**Long-range FPV quadcopter for hire**

**Who needs it, and why**
- A rental firm hires camera aircraft to film and survey crews. Hirers fly all day, land badly and return damaged aircraft, so repair time costs bookings.
- It wants a large electric quadcopter, flown by radio and live video.

**Flight**
- 22-inch propellers; 55 N full thrust from each rotor
- 36 minutes' hover at about 700 W, on 44.4 V
- 5.9 kg ready to fly; no payload beyond its cameras

**Size and view**
- At most 1,500 mm wide and 1,300 mm long over the turning propellers, to stand on the firm's van floor
- At least 60° of forward view, in plan, clear of the propellers
- Camera angle set by hand, from level to 25° up

**Ground and weather**
- 90 mm clear under the body; stands on a 20° slope
- Survives a 3 g landing on any two feet
- Dry-weather flying, dust and wet grass; water must drain out

**Repair**
- A damaged corner, with its motor, is changed in the field in 20 minutes with hand tools, without soldering or opening the body.

**Must fit the firm's stock**
- Packs: 44.4 V, 6 Ah, 90 A; 245 x 49 x 65 mm; 1.3 kg; XT90 plugs
- Propellers: 559 mm across, hub 5.5 mm thick, 4 mm pilot, two M3 holes 12 mm apart
- Main camera: 26 mm wide, 28 high, 52 long. Pilot camera: 19 mm square. Both have M2 side threads.

**Volume, cost and maker**
- 300 a year
- A premium product: mass and repair time matter more than price.
- The maker is a small metal and plastics workshop. It can't work carbon laminate, and this volume won't pay for moulds or dies.

# The design

## What the flight figures ask for

Hovering for 0.6 h at 700 W takes 420 Wh. One pack holds 44.4 x 6 = 266 Wh, so I need two, in parallel: 533 Wh, of which the hover uses 79%. A third would add 1.3 kg.

The structural case is 55 N upward at each motor. Vibration matters as much, because the rotors hover near 3,300 rpm (55 Hz) and reach about 6,000 rpm (100 Hz).

## Placing the rotors around the view

A plus pattern with 25 mm between neighbouring discs spans 1,385 mm, which is too long, and puts a propeller ahead of the camera. A square X with the same gap is compact, but its front discs leave the pilot camera only about 16° of clear view at full tilt.

I widen the X. The motors stand 790 mm apart across the body and 584 mm along it. The discs then cover 1,349 x 1,143 mm, still with 25 mm between front and rear. The worst view is the pilot camera's at 30° tilt. Its lens lies 67 mm behind the front hubs and 395 mm to their side, which leaves 36° each way, or 72°.

## Direct drive

A large propeller turns slowly enough for a flat outrunner without gears. I buy a balanced 6310 motor of 170 rpm/V, which gives 0.056 N m an ampere. I estimate 0.45 N m in hover and 1.4 N m at full thrust, so 8 A and 25 A. The motor is rated at 20 A continuous and 34 A peak: hover is easy, but full thrust is for bursts. The thrust pulls on the shaft's collar, and a circlip passes it to the lower bearing.

## Arms: stiffness decides

Each arm is a 25 x 25 x 2 mm tube in 6061. At the outer clamp bolt, 340 mm from the motor axis, the moment is 55 x 0.34 = 18.7 N m. Even with the bolt and sleeve holes taken out there, the stress is only about 19 MPa; tripled at a hole's edge, it stays well under 6061-T6's fatigue strength of some 95 MPa.

The tube's second moment is (25⁴ - 21⁴)/12 = 16,300 mm⁴, so full thrust lifts the tip about 0.6 mm. With some 0.5 kg acting at the tip, the arm alone rings near 66 Hz. A 1.5 mm wall would save about 50 g an arm but bring that to 60 Hz, closer to hover. A round tube of the same size and wall has 59% of the stiffness and no flats to clamp.

The tube is sawn and drilled. Aluminium sleeves and posts inside it take the bolts' clamping, so its walls aren't crushed. At the tip, four M3 x 35 screws pass through a lower seat, the tube and an upper seat into the motor. Phenolic cheeks outside them are guards only. They stand 0.3 mm back from the seats, so the motor screws clamp the tube.

## A shallow box for the body

Two plates hold the arm roots between them. The bay is 31.5 mm high: 2.5 mm of packing, 25 mm of tube and 4 mm for the 3.4 mm phase leads. At full thrust each root puts about 55 x 361/33 = 600 N into each plate. Three M3 fastenings at 1,500 N, with friction of 0.2, hold 900 N.

The plates are 1.5 mm 7075 sheet, laser-cut and anodised. At 2.5 mm each would weigh some 180 g more. Two plates on pillars alone twist easily, so two milled truss spars, 76 mm between centres, close them into a box. The spars' openings let the controllers' plugs through.

## Standing on a slope

The centre of mass lies about 150 mm up. Upright legs under the plate's narrow ends would stand within its 39 mm half-width, and the aircraft would tip at 15°. Under the arm roots they reach 99 mm, which gives 33°.

Each leg is a 105 mm truss milled from PA6 plate. A 3 g landing on two feet puts 100 N on each; the outer strut takes about 130 N over 5 x 19 mm, or 1.4 MPa before bending. Two M4 screws hold the leg separately from the arm's clamp.

## Cameras on a friction pivot

Both cameras share a printed PA12 housing between two nose cheeks. One M3 bolt squeezes the cheeks on it through nylon washers. Tails on the housing meet the body plates at 0° and 30°, so the plates serve as stops. A servo would add mass and wiring for an angle that is set before take-off.

## Power and leads

Each pack has its own XT90 socket and 10 AWG leads to a distribution board. Four 60 A controllers plug into it by XT60s. At full throttle on fresh packs I estimate 138 A, or 34.5 A a motor, just over its 34 A peak. Each controller is therefore set to limit its motor to 30 A, which still covers the 25 A of full thrust. The packs then give 120 A at most, or 60 A from each 90 A pack.

Three 14 AWG leads run along each arm in braided sleeving, with bullets at the root and the motor. Cloth tape covers the top plate's edge where they leave. The cameras' leads enter through a grommet; they and the tail's signal leads are tied to the floor. The flight controller, transmitter, receiver and propellers are bought too.

## Building it and changing an arm

Arms, legs, nose and roof are built as units. Legs, spars and boards go on the bottom plate first. Each arm is then set down and held by two screws from below. Its leads are joined, and the nose and roof follow. Packs and propellers come last.

To change an arm, the packs come off, five root screws come out, the inner tape band is cut and three bullets are pulled. The arm slides out between the plates. The roof stays on, and the outer bolt's nut stays trapped in the leg. The edge tape is renewed with the band. A broken leg then comes off by its two M4 screws, at the bay's open edge.

## Check against the brief

- **Thrust, 55 N a rotor:** the motor's torque covers it in bursts; to be tested. On fresh packs each motor could draw 34.5 A, just over its peak rating, so its controller holds it to 30 A.
- **Hover, 36 minutes at 700 W:** to be tested. The ideal power for four 559 mm discs at 6.8 kg is about 350 W, so the drive must reach 50% overall. By my torque estimate the shafts take 620 W, so all losses must stay within 80 W; they have to be worked out.
- **Mass, 5.9 kg:** missed. Packs with straps 2.64, motors and propellers 1.49, arms 1.28, plates and spars 0.66, legs 0.23 and electrics 0.47 make about 6.8 kg, before the leads are weighed. This is the price of an aluminium frame. Before release, the arms, plates, spars and legs must drop from 2.17 kg to under 1.3 kg, less whatever the leads weigh; whether carbon parts bought ready-machined suffice has to be worked out.
- **Size:** met, 1,349 x 1,143 mm against 1,500 x 1,300 mm.
- **View and tilt:** met, 72° at worst against 60°, and 0 to 30° where 25° is asked. The friction hold is to be tested.
- **Ground clearance:** met, 103 mm under the screw heads, over the 90 mm limit.
- **Slope:** tipping is met, 33° by calculation. Whether the nylon feet slide at 20° is to be tested. They need a friction of 0.36, which wet nylon may lack; rubber soles, not in the model yet, must then be added.
- **3 g landing:** to be tested. The struts' direct stress is low, but their bending, the inserts and sideways knocks aren't settled and must be worked out first.
- **Arm change in 20 minutes:** no soldering and no opened body; the time is to be tested.
- **Weather:** drainage is met, by two 36 x 38 mm floor windows and the 16 mm holes at the arm tips. Dust and wet grass are to be tested: the boards sit in an open bay, and the motors have only bearing shields and varnish. The boards need a protective lacquer, which isn't specified yet.
- **Firm's stock:** packs, propellers and cameras fit: 1 mm between the packs, a 3.96 mm pilot with M3 screws at 12 mm, and 26.4 mm inside the housing.
- **Volume and price:** no piece made in the workshop needs a mould or die; price not costed.

The main weak spot is vibration. With the plates' give I expect some arm modes below 66 Hz, which the rotors cross around hover. Motors and propellers are therefore bought balanced, and the first frame needs a tap test. Any mode it finds near 55 Hz must be moved by stiffer roots or plates before release. The packs must be joined at equal charge, and the motor supply has no fuse beyond the packs' own protection. A hirer may well plug in a full pack beside an empty one, so before release the power board must keep both cut off from each other and from the motors until their voltages match. This is missed: the switches, their control and their cooling at full throttle have to be worked out. The model has neither change yet: it still shows the 2.17 kg of arms, plates, spars and legs, and a power board without this cut-off. A bench test must show that a shorted motor lead is cut off by its controller, and a shorted controller by the packs' protection.

design.py (build123d, millimetres) builds the pieces and their assembly, and ends with product, the parts list, where each made piece names the folder of its shop programs. Its other words: bodies: what moves as one, the first standing still; joins: how the copies of a body hold; joints: a tree, each at 0 in the pose drawn; holds_by: the pair that keeps a setting, or hand, or load; stops: copies that meet at the end of a range; cables: drawn only; order: each copy with the way it comes from, and how far; show: about six seconds of the product at work; yearly: how many are made in a year; spec: the ratings, loads, sizes and flows of such a product; drives: what moves each axis; balances: it walks, flies, swims or balances. Part 1 of 2:

FILE: design.py
"""FPV quadcopter with 22 inch propellers. The nose points to -y, the aircraft's left is +x."""
import functools
import math

from build123d import *


# ---- Rotor pattern and heights
HUB_X, HUB_Y, SWEEP = 395, 292, 26  # motor axes; the arms' angle from the cross axis
CORNERS = [(1, -1), (1, 1), (-1, 1), (-1, -1)]
ROTORS = ["front left", "rear left", "rear right", "front right"]
BLADE_ANGLES = [25, -47, 39, -28]
PLATE_T = 1.5
SHEET = 2.5
M2_CLEAR, M3_CLEAR, M4_CLEAR, M3, M3_CORE, M3_PITCH = 2.2, 3.2, 4.3, 3, 2.5, 0.5
LEG_H, TUBE, LEAD_GAP = 105, 25, 4  # the phase leads pass between tube and top plate
Z_FLOOR = LEG_H + PLATE_T  # top of the bottom plate
Z_ARM = Z_FLOOR + SHEET + TUBE / 2
BAY_H = SHEET + TUBE + LEAD_GAP
Z_ROOF = Z_FLOOR + BAY_H  # underside of the top plate
Z_DECK = Z_ROOF + PLATE_T
CHEEK_OUT = TUBE / 2 + SHEET  # from an arm's axis to the outside of its cheeks and seats

# ---- Arm: stations run outward from the motor axis
TUBE_WALL, TUBE_R = 2, 1
ARM_ROOT, ARM_TIP = -392, 36
TIP_BOLTS, END_BOLT, ROOT_BOLTS = (-51, -26), 31, (-353, -333)
CROSS_BOLTS = (*ROOT_BOLTS, *TIP_BOLTS, END_BOLT)
ROOT_POSTS, LEG_BOLT = (-383, -360), -340
UPRIGHTS = (*ROOT_POSTS, LEG_BOLT)
# Each post and sleeve passes through one wall of the tube and bears on the other: its screw clamps metal only, whatever the bore's size.
ROOT_POST_D, ROOT_POST_L = 8, BAY_H - SHEET - TUBE_WALL
CROSS_SLEEVE_D, CROSS_SLEEVE_L, SLEEVE_PLAY = 5, TUBE - TUBE_WALL, 0.1
MOTOR_PCD = 25  # four M3 on a 25 circle
TIP_CHEEK_IN, TIP_CHEEK_END, TIP_FLARE, TIP_FLARE_FROM, TIP_FLARE_TO, TIP_HORN = -69, 42, 18.5, 30, 35, 38.5
SEAT_D, SEAT_NOTCH = 40, 17.5
SEAT_HOLE = 16  # through both seats and the tube: it clears the motor's circlip and lets water out
CHEEK_PLAY = 0.3  # the tip cheeks stand back from the seats, so that the motor's screws clamp the tube
ROOT_CHEEK_IN, ROOT_CHEEK_END, ROOT_CHEEK_R = -380, -323, 3
PAD_IN, PAD_W, PAD_RIM, PAD_BOSS = -390, 24.6, 3.5, 10  # packing under the tube's side walls and posts
BANDS, BAND_W, BAND_T = (-296, -190, -84), 19, 0.3
EDGE_TAPE_LAP = 6  # on each face of the top plate, where the phase leads come out under its edge
BRAID, BRAID_W, BRAID_H, BRAID_T = (-294, -68), 16, 8, 0.3  # braided sleeving over the leads
PHASE_D, PHASE_PITCH = 3.4, 3.6  # 14 AWG silicone wire
BULLETS, BULLET_D, BULLET_L, BULLET_PITCH, BULLET_Z = (-306, -54), 5, 20, 5.7, 15.7  # an arm unplugs at its root, a motor at the tip

# ---- Body plates
PLATE_END, PLATE_END_X, PLATE_NECK = 197, 39, (56, 158)
WAIST_X, WAIST_Y, ARMPIT = 91, 68, -374
LOBE_END, TOP_LOBE, BOTTOM_LOBE = -323, 18, 25
PLATE_RADII = (12, 20, 5, 5, 10, 20)
POSTS = [(sx * x, sy * y) for x, y in ((80, 38), (29, 186)) for sx, sy in CORNERS]
POST_D, POST_THREAD, POST_DRILL = 6, 7.5, 10
SPAR_X, SPAR_L, SPAR_T, SPAR_BAR, SPAR_R = 38, 190, 6, 3, 1.5  # two trusses close the plates into a box against twist
SPAR_POSTS, SPAR_POST_W = (-91.5, -41, 41, 91.5), 7
WINDOW_X, WINDOW = 62, (36, 38, 8)  # under the controllers' plugs, for a finger and to drain the bay
TAB_L, TAB_H, TAB_PLAY, RELIEF_R, INSIDE_R = 14, 1.4, 0.4, 1.2, 1.2  # the nose cheeks' tabs in the plates' slots
CABLE_HOLE, CABLE_HOLE_Y, CABLE_BORE, LIP_D, LIP_T = 12, -174, 8, 16, 2  # grommet for the cameras' leads
NOSE_TIE_Y, TAIL_TIE_Y, TIE_W, TIE_T, TIE_SPAN = -160, 100, 2.5, 1, 7.2  # ties that hold the signal leads

# ---- Leg
LEG_T, FLANGE_L, FLANGE_T, FLANGE_HOLES, FLANGE_CHAMFER, FLANGE_R = 19, 98, 9, 42, 1, 3
LEG_TOP, FOOT_L, FOOT_OUT, LEG_WALL, LEG_BEAM, LEG_SOLE = 73, 27, 35, 5, 10, 6
LEG_BAR, LEG_BRACE = ((-13, -47), (41, -62), 4.5), ((-8, -47), (34, -8), 3.5)
LEG_R = 2.6  # the cutter's round in the windows' corners
LEG_SCREWS, M4, INSERT_D, INSERT_L, INSERT_HOLE = 21.5, 4, 5, 8, 10  # two M4 in brass inserts
NUT_SLOT, NUT_SLOT_H, BOLT_ROOM = (9, 5.6), 4.2, 6.5  # keeps the root bolt's nut from turning; the nut bears on the plate

# ---- Motor, a bought and balanced outrunner; heights from its foot
MOTOR_D, MOTOR_H = 70, 34
BEARING_D, BEARING_BORE, BEARING_W, RACE_IN, RACE_OUT = 15, 6, 5, 8.9, 9.4  # 696 ball bearing
LOWER_BEARING, BASE_H, BASE_WAIST = 3, 24.5, 13
UPPER_BEARING = BASE_H - BEARING_W
BASE_D, BASE_RIM, BASE_FLANGE, BASE_WEB, BASE_HUB_D, EDGE = 58, 4.5, 6.5, 2, 32, 0.3
AIR_HOLE, AIR_PCD, AIR_HOLES, LEAD_NOTCH, LEAD_NOTCH_IN, NOTCH_R = 7, 45, 8, 14, 16.5, 3
BASE_THREAD, BASE_DRILL = 6.5, 8.5
STATOR_D, STATOR_BORE, STACK_Z, STACK_H, SLOTS, YOKE_D = 63, 22, 11.5, 10, 24, 38
TOOTH_W, SHOE_W, SHOE_T, COIL_IN, COIL_OUT, COIL_OVER = 2.6, 6.4, 1.5, 19.6, 29, 2.7
LEAD_R, LEAD_Z = 23, 4.6  # where the phase leads leave the winding
POLES, MAGNET_W, MAGNET_T, MAGNET_H = 28, 6, 1.5, 12
RING_BORE, RING_FOOT, RING_TOP = 67, 8.5, 26
SPIGOT_D, SPIGOT_Z, BELL_BORE, BELL_FLAT_D, BELL_EAVES, BELL_CHAMFER = 68, 22.5, 66, 38, 32, 1
BELL_HUB_D, BELL_HUB_Z, BELL_BOSS_D, VANE_Z, BELL_CEILING = 20, 26, 8.5, 27, 31
VANES, VANE_W, VANE_R, VENT_Z, VENT_H, VENT_IN = 6, 3, 3, 27.3, 3, 31.2
SHAFT_D, SHAFT_FOOT, SHAFT_TOP, PILOT_ROOT = 5.99, 0.6, 41.5, 0.5  # g5 journal: it slides through both bearings
COLLAR_D, COLLAR_H, COLLAR_Z, COLLAR_HOLE = 7.2, 1.3, 32, 7.4
SHIM_D, SHIM_T, CLIP_T, CLIP_GROOVE, CLIP_SLOT, END_PLAY = 8.5, 0.5, 0.7, 5.7, 0.8, 0.05  # DIN 471 circlip for a 6 shaft
CLIP_TOP = LOWER_BEARING - SHIM_T - END_PLAY

# ---- Propeller: 4 mm pilot and two M3 at 12, the usual hub of carbon propellers
PROP_D, PROP_HUB_D, PROP_HUB_H, PILOT_HOLE, PILOT_D, PROP_SCREWS = 559, 37, 5.5, 4, 3.96, 12
CAP_D, CAP_T, CAP_HOLE, CAP_CHAMFER = 19, 2.5, 4.1, 0.5
THRUST = 55  # newtons from each rotor at full throttle
# radius, leading edge, trailing edge, height of the leading edge, blade angle, thickness, bluntness
BLADE = [(7, 16, -16, 0.1, 0, 4.6, 1), (13, 15, -15, 0.1, 0, 4.6, 1), (20, 13.5, -14, 0.2, 0.5, 4.6, 1), (27, 12, -13.5, 0.6, 2.5, 4.6, 0.9),
         (35, 11, -14.5, 1.2, 6.5, 4.6, 0.6), (50, 12, -21.5, 2, 15, 4.8, 0.2),
         (70, 15, -31, 3, 17, 5, 0), (95, 17, -35, 3, 15, 4.7, 0), (130, 17.5, -32.5, 2.6, 12, 4.1, 0), (170, 17.5, -27, 2.3, 9.5, 3.3, 0),
         (210, 16, -21.5, 2.2, 8.5, 2.6, 0), (245, 13, -16, 2.2, 7, 2, 0), (266, 9, -12.5, 2.5, 6, 1.5, 0), (PROP_D / 2, 2.5, -9.5, 3, 5, 1, 0)]

# ---- Nose; the housing's points are (forward, up) from its pivot
PIVOT_Y, PIVOT_Z, TILT, TILT_SWING = -219, Z_FLOOR + BAY_H / 2, 15, 15
NOSE_GAP, NOSE_REACH, NOSE_BACK, NOSE_TAB, NOSE_R = 32, 9, 52, 37, 6
NOSE_WINDOW = [(7, -6), (7, 6), (30, 3)]
WASHER_T, HOUSING_IN = 0.5, 26.4
HOUSING_W = NOSE_GAP - 2 * WASHER_T
HOUSING_SIDE = [(-4, -7), (18, -9), (61, 13), (47, 42), (31, 74), (13, 74), (6, 45), (0, 14)]
HOUSING_HUB_D, HOUSING_SHELVES, SHELF_T = 12, [(10, 50, 19.7), (12, 34, 51.5)], 2.5
TAIL_L, TAIL_T = 32, 4  # the housing's tails meet the plates at both ends of the tilt
TAIL_R = BAY_H / 2 - TAIL_L * math.sin(math.radians(TILT_SWING))
MAIN_W, MAIN_H, MAIN_BACK, MAIN_FRONT, MAIN_UP, MAIN_SCREWS = 26, 28, 8, 60, 36.5, [(40, 36.5), (14, 44)]
PILOT_W, PILOT_BACK, PILOT_BODY, PILOT_FRONT, PILOT_UP, PILOT_SCREW = 19, 16, 30, 44, 64.5, (23, 64.5)  # 19 mm micro camera, M12 lens

# ---- Packs
PACK_W, PACK_L, PACK_H, PACK_R, PACK_X, PACK_FRONT = 49, 245, 65, 10, 25, -145
PACK_BACK, RIPPLES, RIPPLE_PITCH, RIPPLE_R, RIPPLE_DEPTH, SEAM_Z = PACK_FRONT + PACK_L, 10, 21.5, 18, 0.8, 52
GRIP_W, GRIP_L, GRIP_T, GRIP_Y, GRIP_HOLE = 90, 240, 4, PACK_FRONT + PACK_L / 2, 7  # thick enough to keep the packs off the screw heads
Z_PACK = Z_DECK + GRIP_T
STRAPS, STRAP_W, STRAP_T, STRAP_TAIL = (-58, 22), 20, 1.5, 12  # the doubled end stops this far above the top plate
BUCKLE_X, BUCKLE_L, BUCKLE_D = -8, 10, 2.5

# ---- Electrics
SOCKET_X, SOCKET_Y, SOCKET_BODY, SOCKET_PINS, SOCKET_SCREWS = 27, 157, (22, 11), 11, 32  # XT90 panel socket
SOCKET_FLANGE, SOCKET_TAIL, PLUG_H, CUTOUT_PLAY = (40, 14, 4), 11.5, 24, 1  # it stands on standoffs, and the top plate lifts off over it
ANTENNA_AT, SMA_HOLE, SMA_D, SMA_PITCH = (14, 187), 6.5, 6.35, 0.706  # SMA, 1/4-36
STALK_D, STALK, STALK_TURN, ANTENNA_CAP = 3.5, [(0, 15), (9, 30), (27, 52), (41, 88), (44, 122)], -20, 15
ESC_X, ESC_Y, ESC_W, ESC_L, ESC_T, ESC_PAD_T = 59, 54, 30, 60, 4.5, 1
ESC_SCREWS, ESC_THREAD, ESC_DC, ESC_PHASE = [(0, -11), (0, 17.5)], 6.3, (3.5, -24), (8, 25)
BOARD_W, BOARD_L, BOARD_Y, BOARD_T, BOARD_R, BOARD_LIFT = 66, 128, -12, 2, 4, 5
BOARD_AT = [(side * 28, y) for y in (44, -72) for side in (1, -1)]
FEED_X, FEED_PLUS, FEED_MINUS, FEED_HOLE = 13, (6.5, 27), (-4.5, 44), 4.4  # wire pads for each pack's socket, staggered so that the planes stay wide
BOARD_PLUG = (0, -70)  # for the small loads
XT60_AT, XT60_PINS, XT60_HOLE, XT60_BODY, XT60_NOSE = (14.5, 8.5), 7.2, 2.7, (15.5, 8.2), (13.6, 6.3, 7.7)  # XT60PW board socket
XT60_FACE, XT60_END = 7.7, 27.5  # from its pins to the joint, and to the back of the plug
Z_BOARD = Z_FLOOR + BOARD_LIFT
FC_Y, FC_SIZE, FC_HOLES, FC_LIFT, GROMMET_H, PCB_T = -112, 38, 30.5, 2.4, 6, 1.6  # 30.5 square stack pattern
VTX_Y, VTX_SIZE, VTX_HOLES, VTX_H = 178, 31, 25.5, 11  # 25.5 square M2 pattern
MMCX_AT, MMCX_D, MMCX_L, MMCX_BODY = (0, 10), 2.4, 3, 4  # MMCX socket on the transmitter, by the open tail
RX_AT, RX_SIZE = (-5, 132), (12, 20, 4)
MAIN_D, FEED_D, SIGNAL_D = 5.2, 4, 2  # 10 AWG, 12 AWG, signal looms

BASE_UP = (Align.CENTER, Align.CENTER, Align.MIN)
HANGING = (Align.CENTER, Align.CENTER, Align.MAX)


def on_arm(station, across=0, sx=1, sy=1):
    """Plan position of a point on an arm; across is positive away from the waist."""
    c, s = math.cos(math.radians(SWEEP)), math.sin(math.radians(SWEEP))
    return sx * (HUB_X + station * c - across * s), sy * (HUB_Y + station * s + across * c)


def square(size, x=0, y=0):
    return [(x + sx * size / 2, y + sy * size / 2) for sx, sy in CORNERS]


LEG_X, LEG_Y = on_arm(LEG_BOLT)
MOTOR_HOLES = square(MOTOR_PCD / math.sqrt(2))
LEG_SCREW_AT = [(sx * LEG_X, sy * LEG_Y + d) for sx, sy in CORNERS for d in (-LEG_SCREWS, LEG_SCREWS)]
ESC_SCREW_AT = [(sx * ESC_X + x, sy * (ESC_Y + y)) for sx, sy in CORNERS for x, y in ESC_SCREWS]
SPAR_SCREW_AT = [(side * SPAR_X, y) for side in (1, -1) for y in SPAR_POSTS]
FEED_AT = {(side, pole): (side * FEED_X + x, y) for side in (1, -1) for pole, (x, y) in ((1, FEED_PLUS), (-1, FEED_MINUS))}
FC_AT, VTX_AT = square(FC_HOLES, y=FC_Y), square(VTX_HOLES, y=VTX_Y)
SOCKET_SCREW_AT = [(sx * SOCKET_X + d * SOCKET_SCREWS / 2, SOCKET_Y) for sx in (1, -1) for d in (1, -1)]


def rounded(points, radii):
    """A face through the points, each corner with its radius."""
    radii = radii if isinstance(radii, list) else [radii] * len(points)
    with BuildSketch(mode=Mode.PRIVATE) as shape:
        Polygon(*points, align=None)
        for point, radius in zip(points, radii):
            if radius:
                fillet(shape.vertices().sort_by_distance((*point, 0))[0], radius)
    face = shape.sketch.face()
    return face if face.normal_at().Z > 0 else -face


def turned(profile):
    """The solid that a (radius, height) profile sweeps about z."""
    with BuildPart(mode=Mode.PRIVATE) as solid:
        with BuildSketch(Plane.XZ):
            Polygon(*profile, align=None)
        revolve(axis=Axis.Z)
    return solid.part


def tapped_hole(thread, drill):
    """A blind M3 hole that rises from z = 0 and ends in the drill's point."""
    return turned([(0, 0), (M3 / 2, 0), (M3 / 2, thread), (M3_CORE / 2, thread), (M3_CORE / 2, drill), (0, drill + 0.3 * M3_CORE)])


def drilled_hole(d, depth):
    """A blind hole that sinks from z = 0 and ends in the drill's point."""
    return turned([(0, 0), (d / 2, 0), (d / 2, -depth), (0, -depth - 0.3 * d)])


def tabs(at, low, high):
    """A tab below and above a cheek, with the cutter's relief at each root."""
    with BuildSketch(mode=Mode.PRIVATE) as tongue:
        with Locations((at, (low + high) / 2)):
            RectangleRounded(TAB_L, high - low + 2 * TAB_H, 0.6)
    with BuildSketch(mode=Mode.PRIVATE) as reliefs:
        with Locations(*[(at + side * (TAB_L / 2 + RELIEF_R), edge) for side in (1, -1) for edge in (low, high)]):
            Circle(RELIEF_R)
    return tongue.sketch, reliefs.sketch


# ---------------------------------------------------------------- body
def plate_blank(lobe):
    """The outline of a body plate, with the holes and slots that both plates share."""
    quarter = [(WAIST_X, WAIST_Y), on_arm(ARMPIT, -lobe), on_arm(LOBE_END, -lobe), on_arm(LOBE_END, lobe), PLATE_NECK, (PLATE_END_X, PLATE_END)]
    half = [(x, -y) for x, y in quarter[::-1]] + quarter
    radii = [*PLATE_RADII, *PLATE_RADII[::-1]] * 2
    with BuildSketch(mode=Mode.PRIVATE) as blank:
        add(rounded(half + [(-x, -y) for x, y in half], radii))
        with Locations(*POSTS, *SPAR_SCREW_AT, *[on_arm(s, 0, *corner) for corner in CORNERS for s in UPRIGHTS]):
            Circle(M3_CLEAR / 2, mode=Mode.SUBTRACT)
        with Locations(*[(side * (NOSE_GAP + SHEET) / 2, PIVOT_Y + NOSE_TAB) for side in (1, -1)]):
            SlotOverall(TAB_L + SHEET + 2 * TAB_PLAY, SHEET + TAB_PLAY, rotation=90, mode=Mode.SUBTRACT)
    return blank.sketch


def make_bottom_plate():
    ties = [(side * TIE_SPAN / 2, y) for y in (NOSE_TIE_Y, TAIL_TIE_Y) for side in (1, -1)]
    with BuildPart() as plate:
        with BuildSketch():
            add(plate_blank(BOTTOM_LOBE))
            with Locations(*LEG_SCREW_AT):
                Circle(M4_CLEAR / 2, mode=Mode.SUBTRACT)
            with Locations(*ESC_SCREW_AT, *BOARD_AT, *FC_AT, *SOCKET_SCREW_AT, *ties):
                Circle(M3_CLEAR / 2, mode=Mode.SUBTRACT)
            with Locations(*VTX_AT):
                Circle(M2_CLEAR / 2, mode=Mode.SUBTRACT)
            with GridLocations(2 * WINDOW_X, 0, 2, 1):
                RectangleRounded(*WINDOW, mode=Mode.SUBTRACT)
        extrude(amount=PLATE_T)
    return plate.part


def make_top_plate():
    """A closed roof over the boards. It comes off by its screws, and leaves the arms and the power harness in place."""
    with BuildPart() as plate:
        with BuildSketch():
            add(plate_blank(TOP_LOBE))
            with Locations((SOCKET_X, SOCKET_Y), (-SOCKET_X, SOCKET_Y)):
                RectangleRounded(SOCKET_FLANGE[0] + CUTOUT_PLAY, SOCKET_FLANGE[1] + CUTOUT_PLAY, 4 + CUTOUT_PLAY / 2, mode=Mode.SUBTRACT)
            with Locations(ANTENNA_AT):
                Circle(SMA_HOLE / 2, mode=Mode.SUBTRACT)
            with Locations((0, CABLE_HOLE_Y)):
                Circle(CABLE_HOLE / 2, mode=Mode.SUBTRACT)
        extrude(amount=PLATE_T)
    return plate.part


def pillar(d, length, tapped):
    """A chamfered round spacer, tapped M3 at both ends or drilled through for an M3 bolt."""
    r = d / 2
    with BuildPart() as post:
        add(turned([(0, 0), (r - EDGE, 0), (r, EDGE), (r, length - EDGE), (r - EDGE, length), (0, length)]))
        if tapped:
            with Locations(Location(), Location((0, 0, length), (180, 0, 0))):
                add(tapped_hole(POST_THREAD, POST_DRILL), mode=Mode.SUBTRACT)
        else:
            Cylinder(M3_CLEAR / 2, length, align=BASE_UP, mode=Mode.SUBTRACT)
    return post.part


def make_standoff():
    return pillar(POST_D, BAY_H, tapped=True)


def spar_windows():
    """Between two chords, four posts and a W of braces; the controllers' plugs pass through the middle one."""
    rise, end, inner = (BAY_H - SPAR_BAR) / 2, SPAR_POSTS[-1], SPAR_POSTS[-2]
    nodes = [Vector(-end, rise), Vector(-inner, -rise), Vector(0, rise), Vector(inner, -rise), Vector(end, rise)]
    with BuildSketch(mode=Mode.PRIVATE) as windows:
        Rectangle(2 * end, BAY_H - 2 * SPAR_BAR)
        with Locations(*[(x, 0) for x in SPAR_POSTS]):
            Rectangle(SPAR_POST_W, BAY_H, mode=Mode.SUBTRACT)
        for a, b in zip(nodes, nodes[1:]):
            SlotCenterPoint((a + b) / 2, b, SPAR_BAR, mode=Mode.SUBTRACT)
        fillet(windows.vertices(), SPAR_R)
    return windows.sketch


def make_spar():
    """It lies flat: x runs along the body, y up from the middle of the bay."""
    with BuildPart() as spar:
        with BuildSketch():
            Rectangle(SPAR_L, BAY_H)
            add(spar_windows(), mode=Mode.SUBTRACT)
        extrude(amount=SPAR_T)
        with Locations(*[Location((x, edge * BAY_H / 2, SPAR_T / 2), (90 * edge, 0, 0)) for x in SPAR_POSTS for edge in (1, -1)]):
            add(tapped_hole(POST_THREAD, POST_DRILL), mode=Mode.SUBTRACT)
    return spar.part


def leg_side():
    """The truss as (outward, up) from the flange's top, under the arm's outer bolt."""
    side = [(-LEG_TOP / 2, -FLANGE_T), (FOOT_OUT - FOOT_L / 2, -LEG_H), (FOOT_OUT + FOOT_L / 2, -LEG_H), (LEG_TOP / 2, -FLANGE_T)]
    flange = [(FLANGE_L / 2, -FLANGE_T), (FLANGE_L / 2, 0), (-FLANGE_L / 2, 0), (-FLANGE_L / 2, -FLANGE_T)]
    with BuildSketch(mode=Mode.PRIVATE) as windows:
        Polygon(Vector(side[0]) * 2 - Vector(side[1]), *side[1:3], Vector(side[3]) * 2 - Vector(side[2]), align=None)
        offset(amount=-LEG_WALL, kind=Kind.INTERSECTION)
        with Locations((0, -LEG_BEAM)):
            Rectangle(2 * FLANGE_L, LEG_H - LEG_BEAM - LEG_SOLE, align=(Align.CENTER, Align.MAX), mode=Mode.INTERSECT)
        for a, b, width in (LEG_BAR, LEG_BRACE):
            SlotCenterPoint(((a[0] + b[0]) / 2, (a[1] + b[1]) / 2), b, width, mode=Mode.SUBTRACT)
        offset(amount=-LEG_R)
        offset(amount=LEG_R)
    with BuildSketch(mode=Mode.PRIVATE) as truss:
        add(rounded(side + flange, [LEG_R, 3, 3, LEG_R, 1, 0, 0, 1]))
        add(windows.sketch, mode=Mode.SUBTRACT)
    return truss.sketch


def make_leg():
    with BuildPart(mode=Mode.PRIVATE) as envelope:
        with BuildSketch():
            RectangleRounded(FLANGE_L, LEG_T, FLANGE_R)
        extrude(amount=-FLANGE_T)
        chamfer(envelope.faces().sort_by(Axis.Z)[-1].edges(), FLANGE_CHAMFER)
        with Locations((0, 0, -FLANGE_T)):
            Box(2 * FLANGE_L, LEG_T, LEG_H, align=HANGING)
    with BuildPart() as leg:
        with BuildSketch(Plane.XZ):
            add(leg_side())
        extrude(amount=LEG_T / 2, both=True)
        add(envelope.part, mode=Mode.INTERSECT)
        with GridLocations(2 * FLANGE_HOLES, 0, 2, 1):
            Cylinder(M3_CLEAR / 2, FLANGE_T + 1, align=HANGING, mode=Mode.SUBTRACT)
        with GridLocations(2 * LEG_SCREWS, 0, 2, 1):
            add(drilled_hole(INSERT_D, INSERT_HOLE), mode=Mode.SUBTRACT)
        with BuildSketch():
            SlotOverall(*NUT_SLOT)
        extrude(amount=-NUT_SLOT_H, mode=Mode.SUBTRACT)
        add(drilled_hole(M3_CLEAR, BOLT_ROOM), mode=Mode.SUBTRACT)
    return leg.part


# ---------------------------------------------------------------- arm
def make_arm():
    with BuildPart() as arm:
        with BuildSketch(Plane.YZ.offset(ARM_ROOT)):
            RectangleRounded(TUBE, TUBE, TUBE_R)
            Rectangle(TUBE - 2 * TUBE_WALL, TUBE - 2 * TUBE_WALL, mode=Mode.SUBTRACT)
        extrude(amount=ARM_TIP - ARM_ROOT)
        with Locations(*[Location((s, 0, 0), (90, 0, 0)) for s in CROSS_BOLTS]):
            Cylinder(M3_CLEAR / 2, TUBE, mode=Mode.SUBTRACT)
            Cylinder((CROSS_SLEEVE_D + SLEEVE_PLAY) / 2, TUBE / 2, align=BASE_UP, mode=Mode.SUBTRACT)
        with Locations(*[(s, 0) for s in UPRIGHTS]):
            Cylinder(M3_CLEAR / 2, TUBE, mode=Mode.SUBTRACT)
            Cylinder((ROOT_POST_D + SLEEVE_PLAY) / 2, TUBE / 2, align=BASE_UP, mode=Mode.SUBTRACT)
        with Locations(*MOTOR_HOLES):
            Cylinder(M3_CLEAR / 2, TUBE, mode=Mode.SUBTRACT)
        Cylinder(SEAT_HOLE / 2, TUBE, mode=Mode.SUBTRACT)
    return arm.part


def make_root_post():
    """One screw from below holds the arm on the bottom plate, and one from above holds the top plate."""
    return pillar(ROOT_POST_D, ROOT_POST_L, tapped=True)


def make_root_sleeve():
    """For the outer bolt, whose nut lies in the leg's flange."""
    return pillar(ROOT_POST_D, ROOT_POST_L, tapped=False)


def make_cross_sleeve():
    return pillar(CROSS_SLEEVE_D, CROSS_SLEEVE_L, tapped=False)


def make_tip_cheek():
    floor = TUBE / 2 - CHEEK_PLAY
    edge = [(TIP_CHEEK_IN, CHEEK_OUT), (-SEAT_NOTCH, CHEEK_OUT), (-SEAT_NOTCH, floor), (SEAT_NOTCH, floor), (SEAT_NOTCH, CHEEK_OUT),
            (TIP_FLARE_FROM, CHEEK_OUT), (TIP_FLARE_TO, TIP_FLARE), (TIP_HORN, TIP_FLARE)]
    radii = [4, 0.8, INSIDE_R, INSIDE_R, 0.8, 6, 2, 0]
    with BuildPart() as cheek:
        with BuildSketch():
            add(rounded([(x, -y) for x, y in edge] + edge[::-1], radii + radii[::-1]))
            with BuildLine():
                bumper = ThreePointArc((TIP_HORN, -TIP_FLARE), (TIP_CHEEK_END, 0), (TIP_HORN, TIP_FLARE))
                Line(bumper @ 1, bumper @ 0)
            make_face()
            with Locations(*[(s, 0) for s in (*TIP_BOLTS, END_BOLT)]):
                Circle(M3_CLEAR / 2, mode=Mode.SUBTRACT)
        extrude(amount=SHEET)
    return cheek.part


def make_root_cheek():
    """As high as the bay: it bears on both plates and keeps the arm from rolling, and slides out with the arm."""
    with BuildPart() as cheek:
        with BuildSketch():
            with Locations(((ROOT_CHEEK_IN + ROOT_CHEEK_END) / 2, BAY_H / 2 - CHEEK_OUT)):
                RectangleRounded(ROOT_CHEEK_END - ROOT_CHEEK_IN, BAY_H, ROOT_CHEEK_R)
            with Locations(*[(s, 0) for s in ROOT_BOLTS]):
                Circle(M3_CLEAR / 2, mode=Mode.SUBTRACT)
        extrude(amount=SHEET)
    return cheek.part


def make_motor_seat():
    with BuildPart() as seat:
        with BuildSketch():
            Circle(SEAT_D / 2)
            Circle(SEAT_HOLE / 2, mode=Mode.SUBTRACT)
            with Locations(*MOTOR_HOLES):
                Circle(M3_CLEAR / 2, mode=Mode.SUBTRACT)
        extrude(amount=SHEET)
    return seat.part


def make_root_pad():
    with BuildPart() as pad:
        with BuildSketch():
            with Locations(((PAD_IN + ROOT_CHEEK_END) / 2, 0)):
                RectangleRounded(ROOT_CHEEK_END - PAD_IN, PAD_W, ROOT_CHEEK_R)
            with Locations(*[(s, 0) for s in UPRIGHTS]):
                Circle(M3_CLEAR / 2, mode=Mode.SUBTRACT)
            for a, b in zip(UPRIGHTS, UPRIGHTS[1:]):
                with Locations(((a + b) / 2, 0)):
                    RectangleRounded(b - a - PAD_BOSS, PAD_W - 2 * PAD_RIM, ROOT_CHEEK_R, mode=Mode.SUBTRACT)
        extrude(amount=SHEET)
    return pad.part


def make_lead_braid():
    with BuildPart() as braid:
        with BuildSketch(Plane.YZ.offset(BRAID[0])):
            with Locations((0, (TUBE + BRAID_H) / 2)):
                SlotOverall(BRAID_W, BRAID_H)
                SlotOverall(BRAID_W - 2 * BRAID_T, BRAID_H - 2 * BRAID_T, mode=Mode.SUBTRACT)
        extrude(amount=BRAID[1] - BRAID[0])
    return braid.part


def make_tape_band():
    """Round the tube and, at a slant from its edges, over the braid."""
    half, r = TUBE / 2, BRAID_H / 2
    slope = 2 * math.atan2(r, half - BRAID_W / 2 + r)
    loop = [(half, -half), (half, half), (half - BRAID_H / math.tan(slope), half + BRAID_H)]
    inside = rounded(loop + [(-y, z) for y, z in loop[::-1]], [TUBE_R, TUBE_R, r, r, TUBE_R, TUBE_R])
    with BuildPart() as band:
        with BuildSketch(Plane.YZ):
            add(inside)
            offset(amount=BAND_T)
            add(inside, mode=Mode.SUBTRACT)
        extrude(amount=BAND_W / 2, both=True)
    return band.part


def make_edge_tape():
    """Folded over the top plate's edge, so that the phase leads can't rub on metal. The origin lies on the lower edge; +x runs out along the arm."""
    with BuildPart() as tape:
        with BuildSketch(Plane.XZ) as fold:
            with Locations((-EDGE_TAPE_LAP, PLATE_T / 2)):
                Rectangle(EDGE_TAPE_LAP + BAND_T, PLATE_T + 2 * BAND_T, align=(Align.MIN, Align.CENTER))
                fillet(fold.vertices().group_by(Axis.X)[-1], BAND_T)
                Rectangle(EDGE_TAPE_LAP, PLATE_T, align=(Align.MIN, Align.CENTER), mode=Mode.SUBTRACT)
        extrude(amount=BAND_W / 2, both=True)
    return tape.part


# ---------------------------------------------------------------- motor
def make_motor_base():
    bore, seat, hub, rim = BEARING_D / 2, STATOR_BORE / 2, BASE_HUB_D / 2, BASE_D / 2
    shoulder = LOWER_BEARING + BEARING_W
    with BuildPart() as base:
        add(turned([(bore + EDGE, 0), (SEAT_D / 2, 0), (rim, BASE_RIM), (rim, BASE_FLANGE), (rim - BASE_WEB / 2, BASE_FLANGE),
                    (SEAT_D / 2, BASE_WEB), (hub, BASE_WEB), (hub, STACK_Z), (seat, STACK_Z),
                    (seat, BASE_H - EDGE), (seat - EDGE, BASE_H), (bore + EDGE, BASE_H), (bore, BASE_H - EDGE), (bore, UPPER_BEARING),
                    (BASE_WAIST / 2, UPPER_BEARING), (BASE_WAIST / 2, shoulder), (bore, shoulder), (bore, EDGE)]))
        with BuildSketch():
            with PolarLocations(AIR_PCD / 2, AIR_HOLES - 1, start_angle=180 + 360 / AIR_HOLES, angular_range=360 - 360 / AIR_HOLES):
                Circle(AIR_HOLE / 2)
            with Locations((-LEAD_NOTCH_IN, 0)):
                RectangleRounded(rim, LEAD_NOTCH, NOTCH_R, align=(Align.MAX, Align.CENTER))
        extrude(amount=BASE_FLANGE, mode=Mode.SUBTRACT)
        with Locations(*MOTOR_HOLES):
            add(tapped_hole(BASE_THREAD, BASE_DRILL), mode=Mode.SUBTRACT)
    return base.part


def fan_pocket():
    """The room between two of the vanes under the bell's closed top, about +x."""
    with BuildSketch(mode=Mode.PRIVATE) as pocket:
        Circle(BELL_BORE / 2)
        Circle(BELL_HUB_D / 2, mode=Mode.SUBTRACT)
        half = math.pi / VANES
        apex = VANE_W / 2 / math.sin(half)
        Polygon((apex, 0), (apex + MOTOR_D, -MOTOR_D * math.tan(half)), (apex + MOTOR_D, MOTOR_D * math.tan(half)), align=None, mode=Mode.INTERSECT)
        fillet(pocket.vertices().filter_by(lambda v: abs(v.Y) > 1), VANE_R)
    return pocket.sketch.face()


def make_bell():
    rim, spigot, hole = MOTOR_D / 2, SPIGOT_D / 2, SHAFT_D / 2
    with BuildPart() as bell:
        add(turned([(hole, BASE_H), (BELL_BOSS_D / 2, BASE_H), (BELL_BOSS_D / 2, BELL_HUB_Z), (BELL_HUB_D / 2, BELL_HUB_Z), (BELL_HUB_D / 2, VANE_Z),
                    (BELL_BORE / 2, VANE_Z), (BELL_BORE / 2, SPIGOT_Z), (spigot - EDGE, SPIGOT_Z), (spigot, SPIGOT_Z + EDGE), (spigot, RING_TOP),
                    (rim, RING_TOP), (rim, BELL_EAVES - BELL_CHAMFER), (rim - BELL_CHAMFER, BELL_EAVES), (BELL_FLAT_D / 2, MOTOR_H),
                    (COLLAR_HOLE / 2, MOTOR_H), (COLLAR_HOLE / 2, COLLAR_Z), (hole, COLLAR_Z)]))
        with BuildSketch(Plane.XY.offset(VANE_Z)):
            with PolarLocations(0, VANES):
                add(fan_pocket())
        extrude(amount=BELL_CEILING - VANE_Z, mode=Mode.SUBTRACT)
        with BuildSketch(Plane.XY.offset(VENT_Z)):  # air leaves by six slots in the rim
            Circle(MOTOR_D)
            RegularPolygon(VENT_IN, VANES, major_radius=False, rotation=180 / VANES, mode=Mode.SUBTRACT)
        extrude(amount=VENT_H, mode=Mode.SUBTRACT)
        with GridLocations(PROP_SCREWS, 0, 2, 1):
            Cylinder(M3 / 2, MOTOR_H, align=BASE_UP, mode=Mode.SUBTRACT)
    return bell.part


def make_flux_ring():
    """Thick behind the magnets, whose flux it carries, and counterbored for the bell's spigot."""
    bore, seat, rim, step = RING_BORE / 2, SPIGOT_D / 2, MOTOR_D / 2, SPIGOT_Z - EDGE
    with BuildPart() as ring:
        add(turned([(bore, RING_FOOT), (rim, RING_FOOT), (rim, RING_TOP), (seat + EDGE, RING_TOP), (seat, RING_TOP - EDGE), (seat, step), (bore, step)]))
    return ring.part


def make_shaft():
    """Its collar carries the bell's thrust, and its circlip passes that to the lower bearing."""
    r, groove, pilot, collar_top = SHAFT_D / 2, CLIP_GROOVE / 2, PILOT_D / 2, COLLAR_Z + COLLAR_H
    with BuildPart() as shaft:
        add(turned([(0, SHAFT_FOOT), (r - EDGE, SHAFT_FOOT), (r, SHAFT_FOOT + EDGE), (r, CLIP_TOP - CLIP_SLOT), (groove, CLIP_TOP - CLIP_SLOT),
                    (groove, CLIP_TOP), (r, CLIP_TOP), (r, COLLAR_Z), (COLLAR_D / 2, COLLAR_Z), (COLLAR_D / 2, collar_top), (pilot, collar_top),
                    (pilot, SHAFT_TOP - EDGE), (pilot - EDGE, SHAFT_TOP), (0, SHAFT_TOP)]))
        fillet(shaft.edges().filter_by(GeomType.CIRCLE).filter_by_position(Axis.Z, collar_top, collar_top).sort_by(SortBy.RADIUS)[0], PILOT_ROOT)
    return shaft.part


def make_hub_cap():
    r = CAP_D / 2
    with BuildPart() as cap:
        add(turned([(CAP_HOLE / 2, 0), (r, 0), (r, CAP_T - CAP_CHAMFER), (r - CAP_CHAMFER, CAP_T), (CAP_HOLE / 2, CAP_T)]))
        with GridLocations(PROP_SCREWS, 0, 2, 1):
            Cylinder(M3_CLEAR / 2, CAP_T, align=BASE_UP, mode=Mode.SUBTRACT)
    return cap.part


def make_stator():
    with BuildPart() as stack:
        with BuildSketch(Plane.XY.offset(STACK_Z)):
            Circle(YOKE_D / 2)
            with PolarLocations(STATOR_D / 2, SLOTS):
                Rectangle(STATOR_D / 2 - STATOR_BORE / 2, TOOTH_W, align=(Align.MAX, Align.CENTER))
                Rectangle(SHOE_T, SHOE_W, align=(Align.MAX, Align.CENTER))
            Circle(STATOR_D / 2, mode=Mode.INTERSECT)
            Circle(STATOR_BORE / 2, mode=Mode.SUBTRACT)
            with PolarLocations((YOKE_D + STATOR_BORE) / 4, 8):
                Circle(2.2, mode=Mode.SUBTRACT)
        extrude(amount=STACK_H)
        with Locations((0, 0, STACK_Z)):
            Cone(STATOR_BORE / 2 + 0.5, STATOR_BORE / 2, 0.5, align=BASE_UP, mode=Mode.SUBTRACT)
    return stack.part


def make_winding():
    low = STACK_Z - COIL_OVER
    with BuildPart() as coil:
        for r in (COIL_IN, COIL_OUT):
            with BuildSketch(Plane.YZ.offset(r)):
                with Locations((0, STACK_Z + STACK_H / 2)):
                    RectangleRounded(2 * math.pi * r / SLOTS - 0.5, STACK_H + 2 * COIL_OVER, 1.8)
        loft(ruled=True)
        with Locations((0, 0, STACK_Z)):
            Box(STATOR_D, TOOTH_W, STACK_H, align=BASE_UP, mode=Mode.SUBTRACT)
    with BuildPart() as winding:
        with PolarLocations(0, SLOTS):
            add(coil.part)
        add(turned([(COIL_IN - 2, low - 0.5), (COIL_IN + 1, low - 0.5), (COIL_IN + 1, low + 1), (COIL_IN - 2, low + 1)]))  # the coils' links
        with Locations((-LEAD_R, 0, LEAD_Z - 2)):  # the sleeved joints to the leads
            Box(5, 3 * PHASE_PITCH + 1, low - LEAD_Z + 1.8, align=(Align.MIN, Align.CENTER, Align.MIN))
    return winding.part


def make_magnets():
    outer, low = RING_BORE / 2, SPIGOT_Z - MAGNET_H
    with BuildPart() as magnets:
        with BuildSketch(Plane.XY.offset(low)):
            with PolarLocations(outer, POLES):
                Rectangle(2 * MAGNET_T, MAGNET_W)
            Circle(outer, mode=Mode.INTERSECT)
        extrude(amount=MAGNET_H)
        add(turned([(outer - MAGNET_T, low - 1), (outer, low - 1), (outer, low), (outer - MAGNET_T, low)]))  # the comb that spaces them
    return magnets.part


def make_bearing_outer_ring():
    r = BEARING_D / 2
    return turned([(RACE_OUT / 2, 0), (r - EDGE, 0), (r, EDGE), (r, BEARING_W - EDGE), (r - EDGE, BEARING_W), (RACE_OUT / 2, BEARING_W)])


def make_circlip():
    inner, lug, band, wide, gap = CLIP_GROOVE / 2, 2.7, 1.3, 2.4, 1.5
    with BuildPart() as clip:
        with BuildSketch():
            with Locations((0, 0.2 * band)):
                Circle(inner + 0.8 * band)
            with Locations((0, -0.6 * inner)):
                Rectangle(gap + 2 * wide, inner + lug, align=(Align.CENTER, Align.MAX))
            Circle(inner + lug, mode=Mode.INTERSECT)
            Circle(inner, mode=Mode.SUBTRACT)
            Rectangle(gap, inner + 2 * lug, align=(Align.CENTER, Align.MAX), mode=Mode.SUBTRACT)
            with Locations(*[(side * (gap + wide) / 2, -3.9) for side in (1, -1)]):
                Circle(0.6, mode=Mode.SUBTRACT)
        extrude(amount=CLIP_T)
    return clip.part


def blade_section(r, lead, trail, high, angle, thick, blunt):
    """An aerofoil from the trailing edge over the back and round the nose; it turns into a slab toward the hub."""
    points = []
    for k in range(-8, 9):
        u = (1 - math.cos(math.pi * k / 8)) / 2
        foil = (2.6 * math.sqrt(u) * (1 - u) + 0.12 * u) * (0.7 if k < 0 else 0.3)
        slab = (math.sqrt(1 - (2 * u - 1) ** 4) * 0.94 + 0.06 * u) / 2
        rise = -math.copysign(thick * (blunt * slab + (1 - blunt) * foil), k)
        back = u * (lead - trail)
        points.append(Vector(r, lead - back, PROP_HUB_H / 2 + high - back * math.tan(math.radians(angle)) + rise))
    return Wire([Edge.make_spline(points, parameters=list(range(17))), Edge.make_line(points[-1], points[0])])


@functools.cache
def make_propeller_ccw():
    blade = Solid.make_loft([blade_section(*row) for row in BLADE])
    with BuildPart() as propeller:
        Cylinder(PROP_HUB_D / 2, PROP_HUB_H, rotation=(0, 0, 90), align=BASE_UP)
        fillet(propeller.edges().filter_by(GeomType.CIRCLE), 1.5)
        with PolarLocations(0, 2):
            add(blade)
        Cylinder(PILOT_HOLE / 2, PROP_HUB_H, align=BASE_UP, mode=Mode.SUBTRACT)
        with GridLocations(PROP_SCREWS, 0, 2, 1):
            Cylinder(M3_CLEAR / 2, PROP_HUB_H, align=BASE_UP, mode=Mode.SUBTRACT)
    return propeller.part


def make_propeller_cw():
    return mirror(make_propeller_ccw(), Plane.XZ)


# ---------------------------------------------------------------- nose
SIDE = Plane(origin=(0, 0, 0), x_dir=(0, -1, 0), z_dir=(-1, 0, 0))  # a sketch here is (forward, up)
FRONT = Plane.XZ  # its offset is the distance forward


def make_nose_cheek():
    """The origin is the cameras' pivot; +x runs back into the body."""
    tongue, reliefs = tabs(NOSE_TAB, -BAY_H / 2, BAY_H / 2)
    corners = [(-NOSE_REACH, -BAY_H / 2), (NOSE_BACK, -BAY_H / 2), (NOSE_BACK, BAY_H / 2), (-NOSE_REACH, BAY_H / 2)]
    with BuildPart() as cheek:
        with BuildSketch():
            add(rounded(corners, [NOSE_R, 3, 3, NOSE_R]))
            add(tongue)
            add(reliefs, mode=Mode.SUBTRACT)
            add(rounded(NOSE_WINDOW, 2), mode=Mode.SUBTRACT)
            Circle(M3_CLEAR / 2, mode=Mode.SUBTRACT)
        extrude(amount=SHEET)
    return cheek.part


def make_camera_housing():
    with BuildPart() as housing:
        with BuildSketch(SIDE):
            add(rounded(HOUSING_SIDE, [2, 6, 5, 20, 8, 8, 20, 10]))
        extrude(amount=HOUSING_W / 2, both=True)
        Box(HOUSING_IN, 200, 200, mode=Mode.SUBTRACT)
        tail = Vector(-TAIL_L, 0).rotate(Axis.Z, -TILT)
        with BuildSketch(SIDE.offset(HOUSING_W / 2 - TAIL_T), SIDE.offset(-HOUSING_W / 2)):
            SlotCenterPoint(tail / 2, tail, 2 * TAIL_R)
        extrude(amount=TAIL_T)
        with BuildSketch(SIDE):
            Circle(HOUSING_HUB_D / 2)
            for back, front, up in HOUSING_SHELVES:
                with Locations((back, up)):
                    Rectangle(front - back, SHELF_T, align=Align.MIN)
        extrude(amount=HOUSING_IN / 2, both=True)
        with BuildSketch(SIDE.offset(PILOT_W / 2), SIDE.offset(-HOUSING_IN / 2)):  # bosses for the narrower camera
            with Locations(PILOT_SCREW):
                Circle(4)
        extrude(amount=(HOUSING_IN - PILOT_W) / 2)
        with BuildSketch(SIDE.offset(MAIN_W / 2), SIDE.offset(-HOUSING_IN / 2)):
            with Locations(*MAIN_SCREWS):
                Circle(3)
        extrude(amount=(HOUSING_IN - MAIN_W) / 2)
        with BuildSketch(SIDE):
            Circle(M3_CLEAR / 2)
            with Locations(*MAIN_SCREWS, PILOT_SCREW):
                Circle(M2_CLEAR / 2 + 0.1)
        extrude(amount=HOUSING_W, both=True, mode=Mode.SUBTRACT)
    return housing.part


def side_threads(places, width, depth):
    return [((side * width / 2, -f, up), (side * (width / 2 - depth), -f, up)) for f, up in places for side in (1, -1)]


MAIN_THREADS, PILOT_THREADS = side_threads(MAIN_SCREWS, MAIN_W, 5), side_threads([PILOT_SCREW], PILOT_W, 5.5)


def make_main_camera():
    with BuildPart() as camera:
        with BuildSketch(FRONT.offset(MAIN_BACK)) as section:
            with Locations((0, MAIN_UP)):
                Rectangle(MAIN_W, MAIN_H)
            chamfer(section.vertices(), 4)
        extrude(amount=MAIN_FRONT - MAIN_BACK)
        chamfer(camera.faces().sort_by(Axis.Y)[0].edges(), 1)
        with Locations(Location((0, -MAIN_FRONT, MAIN_UP), (-90, 0, 0))):
            Cone(9, 4.5, 5, align=BASE_UP, mode=Mode.SUBTRACT)
        with Locations(*[(Vector(a) + Vector(b)) / 2 for a, b in MAIN_THREADS]):
            Cylinder(1, 5, rotation=(0, 90, 0), mode=Mode.SUBTRACT)
    return camera.part


def make_main_lens():
    with BuildPart() as lens:
        with Locations(Location((0, 5 - MAIN_FRONT, MAIN_UP), (90, 0, 0))):
            add(turned([(0, 0), (4.4, 0), (4.4, 0.4), (2.6, 1.1), (0, 1.4)]))
    return lens.part


def make_pilot_camera():
    with BuildPart() as camera:
        with BuildSketch(FRONT.offset(PILOT_BACK)):
            with Locations((0, PILOT_UP)):
                RectangleRounded(PILOT_W, PILOT_W, 3)
        extrude(amount=PILOT_BODY - PILOT_BACK)
        barrel = PILOT_FRONT - PILOT_BODY
        with Locations(Location((0, -PILOT_BODY, PILOT_UP), (90, 0, 0))):
            add(turned([(0, 0), (6, 0), (6, barrel - 5), (7.5, barrel - 5), (7.5, barrel - 0.6), (6.9, barrel), (5.5, barrel), (3.5, barrel - 1.5), (0, barrel - 0.7)]))
        with Locations(*[(Vector(a) + Vector(b)) / 2 for a, b in PILOT_THREADS]):
            Cylinder(1, 5.5, rotation=(0, 90, 0), mode=Mode.SUBTRACT)
    return camera.part


# ---------------------------------------------------------------- packs
def make_pack():
    """The origin is the middle of the front lower edge."""
    with BuildPart() as pack:
        Box(PACK_W, PACK_L, PACK_H, align=(Align.CENTER, Align.MIN, Align.MIN))
        fillet(pack.edges().filter_by(Axis.Y), PACK_R)
        fillet(pack.faces().filter_by(Axis.Y).edges(), 4)
        with BuildSketch(FRONT):  # the shrink sleeve leaves the end plate bare
            with Locations((0, PACK_H / 2)):
                RectangleRounded(27, 45, 12)
        extrude(amount=-0.8, mode=Mode.SUBTRACT)
        ripples, shoulder = [15 + k * RIPPLE_PITCH for k in range(RIPPLES)], PACK_W / 2 - PACK_R
        with Locations(*[Location((side * shoulder, y, PACK_H - PACK_R), (0, 50 * side, 0)) for y in ripples for side in (1, 0, -1)]):
            with Locations((0, 0, PACK_R + RIPPLE_R - RIPPLE_DEPTH)):  # ripples in the sleeve, over the top and both shoulders
                Cylinder(RIPPLE_R, PACK_W, rotation=(0, 90, 0), mode=Mode.SUBTRACT)
        with Locations(*[(side * PACK_W / 2, PACK_L / 2, SEAM_Z) for side in (1, -1)]):  # the sleeve's folds
            Box(1.2, PACK_L - 10, 1.2, mode=Mode.SUBTRACT)
        with BuildSketch(FRONT.offset(-PACK_L + 4)):  # cover over the leads' exit
            with Locations((0, PACK_H)):
                RectangleRounded(28, 10, 4)
        extrude(amount=14)
    return pack.part


def make_grip_pad():
    with BuildPart() as pad:
        with BuildSketch():
            with Locations((0, GRIP_Y)):
                RectangleRounded(GRIP_W, GRIP_L, 8)
            with Locations(*SPAR_SCREW_AT):
                Circle(GRIP_HOLE / 2, mode=Mode.SUBTRACT)
        extrude(amount=GRIP_T)
    return pad.part


def make_strap():
    """Round both packs and both plates; its hook-and-loop end turns round the buckle and doubles back down one side."""
    top, edge = Z_PACK + PACK_H, Vector(WAIST_X, Z_DECK)
    reach = Vector(PACK_X + PACK_W / 2 - PACK_R, top - PACK_R) - edge
    slope = math.atan2(reach.Y, -reach.X) + math.asin(PACK_R / reach.length)
    half = [(WAIST_X, LEG_H), (WAIST_X, Z_DECK), (WAIST_X - (top - Z_DECK) / math.tan(slope), top)]
    inside = rounded(half + [(-x, z) for x, z in half[::-1]], [0, 0, PACK_R, PACK_R, 0, 0])
    with BuildSketch(mode=Mode.PRIVATE) as tail:
        add(inside)
        offset(amount=2 * STRAP_T)
        with Locations((BUCKLE_X, Z_DECK + STRAP_TAIL)):
            Rectangle(2 * WAIST_X, 2 * PACK_H, align=Align.MIN, mode=Mode.INTERSECT)
    with BuildPart() as strap:
        with BuildSketch(FRONT):
            add(inside)
            offset(amount=STRAP_T)
            add(tail.sketch)
            with Locations((BUCKLE_X, top + STRAP_T + BUCKLE_D / 2)):
                Circle(BUCKLE_D / 2 + 0.8 * STRAP_T)
                Circle(BUCKLE_D / 2, mode=Mode.SUBTRACT)
            add(inside, mode=Mode.SUBTRACT)
        extrude(amount=STRAP_W / 2, both=True)
    return strap.part

def make_strap_buckle():
    """A rectangular ring that lies on the strap."""
    with BuildPart() as buckle:
        with BuildLine(Plane.XY.offset(Z_PACK + PACK_H + STRAP_T + BUCKLE_D / 2)):
            back, side = BUCKLE_X - BUCKLE_L, STRAP_W / 2 + BUCKLE_D
            FilletPolyline((BUCKLE_X, -side), (BUCKLE_X, side), (back, side), (back, -side), radius=0.8 * BUCKLE_D, close=True)
        with BuildSketch(FRONT):
            with Locations((BUCKLE_X, Z_PACK + PACK_H + STRAP_T + BUCKLE_D / 2)):
                Circle(BUCKLE_D / 2)
        sweep()
    return buckle.part


def make_socket():
    length, width, thick = SOCKET_FLANGE
    with BuildPart() as socket:
        with BuildSketch():
            RectangleRounded(length, width, 4)
            with GridLocations(SOCKET_SCREWS, 0, 2, 1):
                Circle(M3_CLEAR / 2, mode=Mode.SUBTRACT)
        extrude(amount=thick)
        with BuildSketch():
            RectangleRounded(*SOCKET_BODY, 2)
        extrude(amount=3 - SOCKET_TAIL)
        with GridLocations(SOCKET_PINS, 0, 2, 1):
            Cylinder(3, SOCKET_TAIL, align=HANGING)
        add(plug_nose(0.1), mode=Mode.SUBTRACT)
    return socket.part


def plug_nose(play):
    """Keyed by two bevelled corners."""
    with BuildPart(mode=Mode.PRIVATE) as nose:
        with BuildSketch(Plane.XY.offset(SOCKET_FLANGE[2])) as key:
            Rectangle(SOCKET_BODY[0] - 3 + play, SOCKET_BODY[1] - 3 + play)
            chamfer(key.vertices().group_by(Axis.X)[0], 2)
        extrude(amount=-10 - play)
    return nose.part


def make_pack_plug():
    with BuildPart() as plug:
        with BuildSketch(Plane.XY.offset(SOCKET_FLANGE[2])):
            RectangleRounded(*SOCKET_BODY, 2)
        extrude(amount=PLUG_H - SOCKET_FLANGE[2])
        chamfer(plug.faces().sort_by(Axis.Z)[-1].edges(), 1)
        add(plug_nose(0))
    return plug.part


def make_balance_plug():
    """Two rows of seven ways at 3 mm; its lead enters at the origin."""
    with BuildPart() as plug:
        Box(22, 7, 14, align=HANGING)
        with Locations((0, 3.5, -8)):
            Box(4, 3, 10)  # latch
    return plug.part


# ---------------------------------------------------------------- electrics
def make_power_board():
    with BuildPart() as board:
        with BuildSketch():
            with Locations((0, BOARD_Y)):
                RectangleRounded(BOARD_W, BOARD_L, BOARD_R)
            with Locations(*BOARD_AT):
                Circle(M3_CLEAR / 2, mode=Mode.SUBTRACT)
            with Locations(*FEED_AT.values()):
                Circle(FEED_HOLE / 2, mode=Mode.SUBTRACT)
            with Locations(*[(sx * XT60_AT[0], sy * XT60_AT[1]) for sx, sy in CORNERS]):
                with GridLocations(0, XT60_PINS, 1, 2):
                    Circle(XT60_HOLE / 2, mode=Mode.SUBTRACT)
        extrude(amount=BOARD_T)
    return board.part


def xt60_nose(play):
    """Keyed by two bevelled corners."""
    width, height, length = XT60_NOSE
    with BuildPart(mode=Mode.PRIVATE) as nose:
        with BuildSketch(Plane.YZ.offset(XT60_FACE)) as key:
            with Locations((0, XT60_BODY[1] / 2)):
                Rectangle(width + play, height + play)
            chamfer(key.vertices().group_by(Axis.X)[0], 1.8)
        extrude(amount=length + play)
    return nose.part


def make_controller_socket():
    """The origin lies on the board, between the pins; it points to +x."""
    with BuildPart() as socket:
        with BuildSketch(Plane.YZ.offset(XT60_FACE)):
            Rectangle(*XT60_BODY, align=(Align.CENTER, Align.MIN))
        extrude(amount=-XT60_FACE - 2)
        add(xt60_nose(0))
        with GridLocations(0, XT60_PINS, 1, 2):
            Cylinder(XT60_HOLE / 2 - 0.05, BOARD_T + 1, align=HANGING)
    return socket.part


def make_controller_plug():
    with BuildPart() as plug:
        with BuildSketch(Plane.YZ.offset(XT60_FACE)):
            with Locations((0, XT60_BODY[1] / 2)):
                RectangleRounded(XT60_BODY[0], XT60_BODY[1] - 0.4, 1)
        extrude(amount=XT60_END - XT60_FACE)
        chamfer(plug.faces().sort_by(Axis.X)[-1].edges(), 0.5)
        add(xt60_nose(0.1), mode=Mode.SUBTRACT)
    return plug.part


def make_controller_pad():
    with BuildPart() as pad:
        with BuildSketch():
            RectangleRounded(ESC_W + 2, ESC_L + 2, 3)
            with Locations(*ESC_SCREWS):
                Circle(M3_CLEAR / 2 + 0.1, mode=Mode.SUBTRACT)
        extrude(amount=ESC_PAD_T)
    return pad.part


def make_speed_controller():
    """The phase terminals lie at +y, the supply terminals and capacitors at -y."""
    with BuildPart() as esc:
        with BuildSketch():
            RectangleRounded(ESC_W, ESC_L, 2)
        extrude(amount=ESC_T)
        with Locations((0, 3, ESC_T)):  # heat sink
            Box(ESC_W - 2, 35, 2.5, align=BASE_UP)
            with GridLocations(3.8, 0, 8, 1):
                Box(1.4, 35, 7, align=BASE_UP)
        with Locations(*[(k * ESC_PHASE[0], ESC_PHASE[1], ESC_T) for k in (-1, 0, 1)]):
            Cylinder(3, 1, align=BASE_UP)
        with Locations(*[(side * ESC_DC[0], ESC_DC[1], ESC_T) for side in (1, -1)]):
            Box(5, 7, 8.5, align=(Align.CENTER, Align.MIN, Align.MIN))
        with Locations(*[(side * 10.5, -22.5, ESC_T + 3.8) for side in (1, -1)]):  # capacitors
            Cylinder(4, 14, rotation=(90, 0, 0))
        with Locations(*ESC_SCREWS):
            Cylinder(M3 / 2, ESC_THREAD, align=BASE_UP, mode=Mode.SUBTRACT)
    return esc.part


def make_flight_controller():
    with BuildPart() as fc:
        with BuildSketch():
            RectangleRounded(FC_SIZE, FC_SIZE, 3)
            with Locations(*square(FC_HOLES)):
                Circle(2.1, mode=Mode.SUBTRACT)
        extrude(amount=PCB_T)
        with Locations((0, 0, PCB_T)):
            Box(10, 10, 1.4, rotation=(0, 0, 45), align=BASE_UP)  # processor
            with Locations((8, 8), (-8, -8), (-8, 8)):
                Box(3, 3, 1, align=BASE_UP)  # gyroscope, barometer, memory
            with PolarLocations(FC_SIZE / 2, 4):
                Box(5, 18, 3.5, align=(Align.MAX, Align.CENTER, Align.MIN))  # keyed sockets
    return fc.part


def make_grommet():
    low, high = (GROMMET_H - PCB_T) / 2, (GROMMET_H + PCB_T) / 2
    return turned([(1.55, 0), (3, 0), (3, low), (2.1, low), (2.1, high), (3, high), (3, GROMMET_H), (1.55, GROMMET_H)])


def make_cable_grommet():
    """The origin lies on the top plate."""
    bore, groove, lip = CABLE_BORE / 2, CABLE_HOLE / 2, LIP_D / 2
    with BuildPart() as grommet:
        add(turned([(bore, LIP_T), (lip, LIP_T), (lip, 0), (groove, 0), (groove, -PLATE_T), (lip, -PLATE_T), (lip, -PLATE_T - LIP_T), (bore, -PLATE_T - LIP_T)]))
        ends = grommet.faces().sort_by(Axis.Z)
        fillet(ends[0].edges() + ends[-1].edges(), 0.4 * LIP_T)
    return grommet.part


def make_cable_tie():
    """Through two holes of a plate and over two leads that lie on it, at z = 0."""
    with BuildPart() as tie:
        with BuildSketch(Plane.XZ):
            with Locations((0, (SIGNAL_D - PLATE_T) / 2)):
                RectangleRounded(TIE_SPAN + TIE_T, PLATE_T + SIGNAL_D + 2 * TIE_T, TIE_T)
                Rectangle(TIE_SPAN - TIE_T, PLATE_T + SIGNAL_D, mode=Mode.SUBTRACT)
        extrude(amount=TIE_W / 2, both=True)
        with Locations((TIE_SPAN / 2, 0, SIGNAL_D)):
            Box(4.5, 4.5, 3.5, align=BASE_UP)
    return tie.part


def make_phase_connector():
    """A mated pair of 3.5 mm bullets in its shrink sleeve."""
    r, end = BULLET_D / 2, BULLET_L / 2
    return turned([(0, -end), (r - 0.5, -end), (r, 3 - end), (r, end - 3), (r - 0.5, end), (0, end)])


def make_video_transmitter():
    with BuildPart() as vtx:
        with Locations(*square(VTX_HOLES)):
            Cylinder(2.5, 2, align=BASE_UP)
        with BuildSketch(Plane.XY.offset(2)):
            RectangleRounded(VTX_SIZE, VTX_SIZE, 2.5)
        extrude(amount=VTX_H - 2)
        with Locations((0, 0, VTX_H)):
            with GridLocations(3.6, 0, 6, 1):
                Box(2, VTX_SIZE, 3, align=HANGING, mode=Mode.SUBTRACT)
        with Locations(*square(VTX_HOLES)):
            Cylinder(1, 5, align=BASE_UP, mode=Mode.SUBTRACT)
        with Locations((*MMCX_AT, VTX_H + 1)):
            Cylinder(2.2, MMCX_L + 2, align=HANGING)
            Cylinder(MMCX_D / 2, MMCX_L, align=HANGING, mode=Mode.SUBTRACT)
    return vtx.part


def make_pigtail_plug():
    """MMCX, angled; its coaxial lead leaves toward -y."""
    with BuildPart() as plug:
        Box(MMCX_BODY, MMCX_BODY, MMCX_BODY, align=BASE_UP)
        Cylinder(MMCX_D / 2, MMCX_L - 0.2, align=HANGING)
        with BuildSketch(FRONT):
            with Locations((0, MMCX_BODY / 2)):
                Circle(1.4)
        extrude(amount=1.5 * MMCX_BODY)
    return plug.part


def make_receiver():
    with BuildPart() as rx:
        Box(*RX_SIZE, align=BASE_UP)
        fillet(rx.edges().filter_by(Axis.Y), 1)
    return rx.part


def make_antenna_socket():
    """The origin lies on the top plate."""
    with BuildPart() as jack:
        with BuildSketch(Plane.XY.offset(-PLATE_T)):
            RegularPolygon(4, 6, major_radius=False)
        extrude(amount=-2)
        with Locations((0, 0, -PLATE_T)):
            Cylinder(SMA_D / 2, PLATE_T + 7, align=BASE_UP)
            Cylinder(2, 5, align=HANGING)
    return jack.part


def make_antenna_nut():
    with BuildPart() as nut:
        with BuildSketch():
            RegularPolygon(4, 6, major_radius=False)
            Circle(SMA_D / 2, mode=Mode.SUBTRACT)
        extrude(amount=1.8)
    return nut.part


def make_antenna():
    with BuildPart() as antenna:
        with BuildLine(Plane.YZ):
            Spline(*STALK, tangents=((0, 1), (0, 1)))
        with BuildSketch(Plane.XY.offset(STALK[0][1])):
            Circle(STALK_D / 2)
        sweep()
        with BuildSketch(Plane.XY.offset(2.5)):
            RegularPolygon(4, 6, major_radius=False)
        extrude(amount=7)
        with Locations((0, 0, 9.5)):
            Cone(3, 2.2, STALK[0][1] - 9.5, align=BASE_UP)
        Cylinder(SMA_D / 2, 7, align=BASE_UP, mode=Mode.SUBTRACT)
    return antenna.part
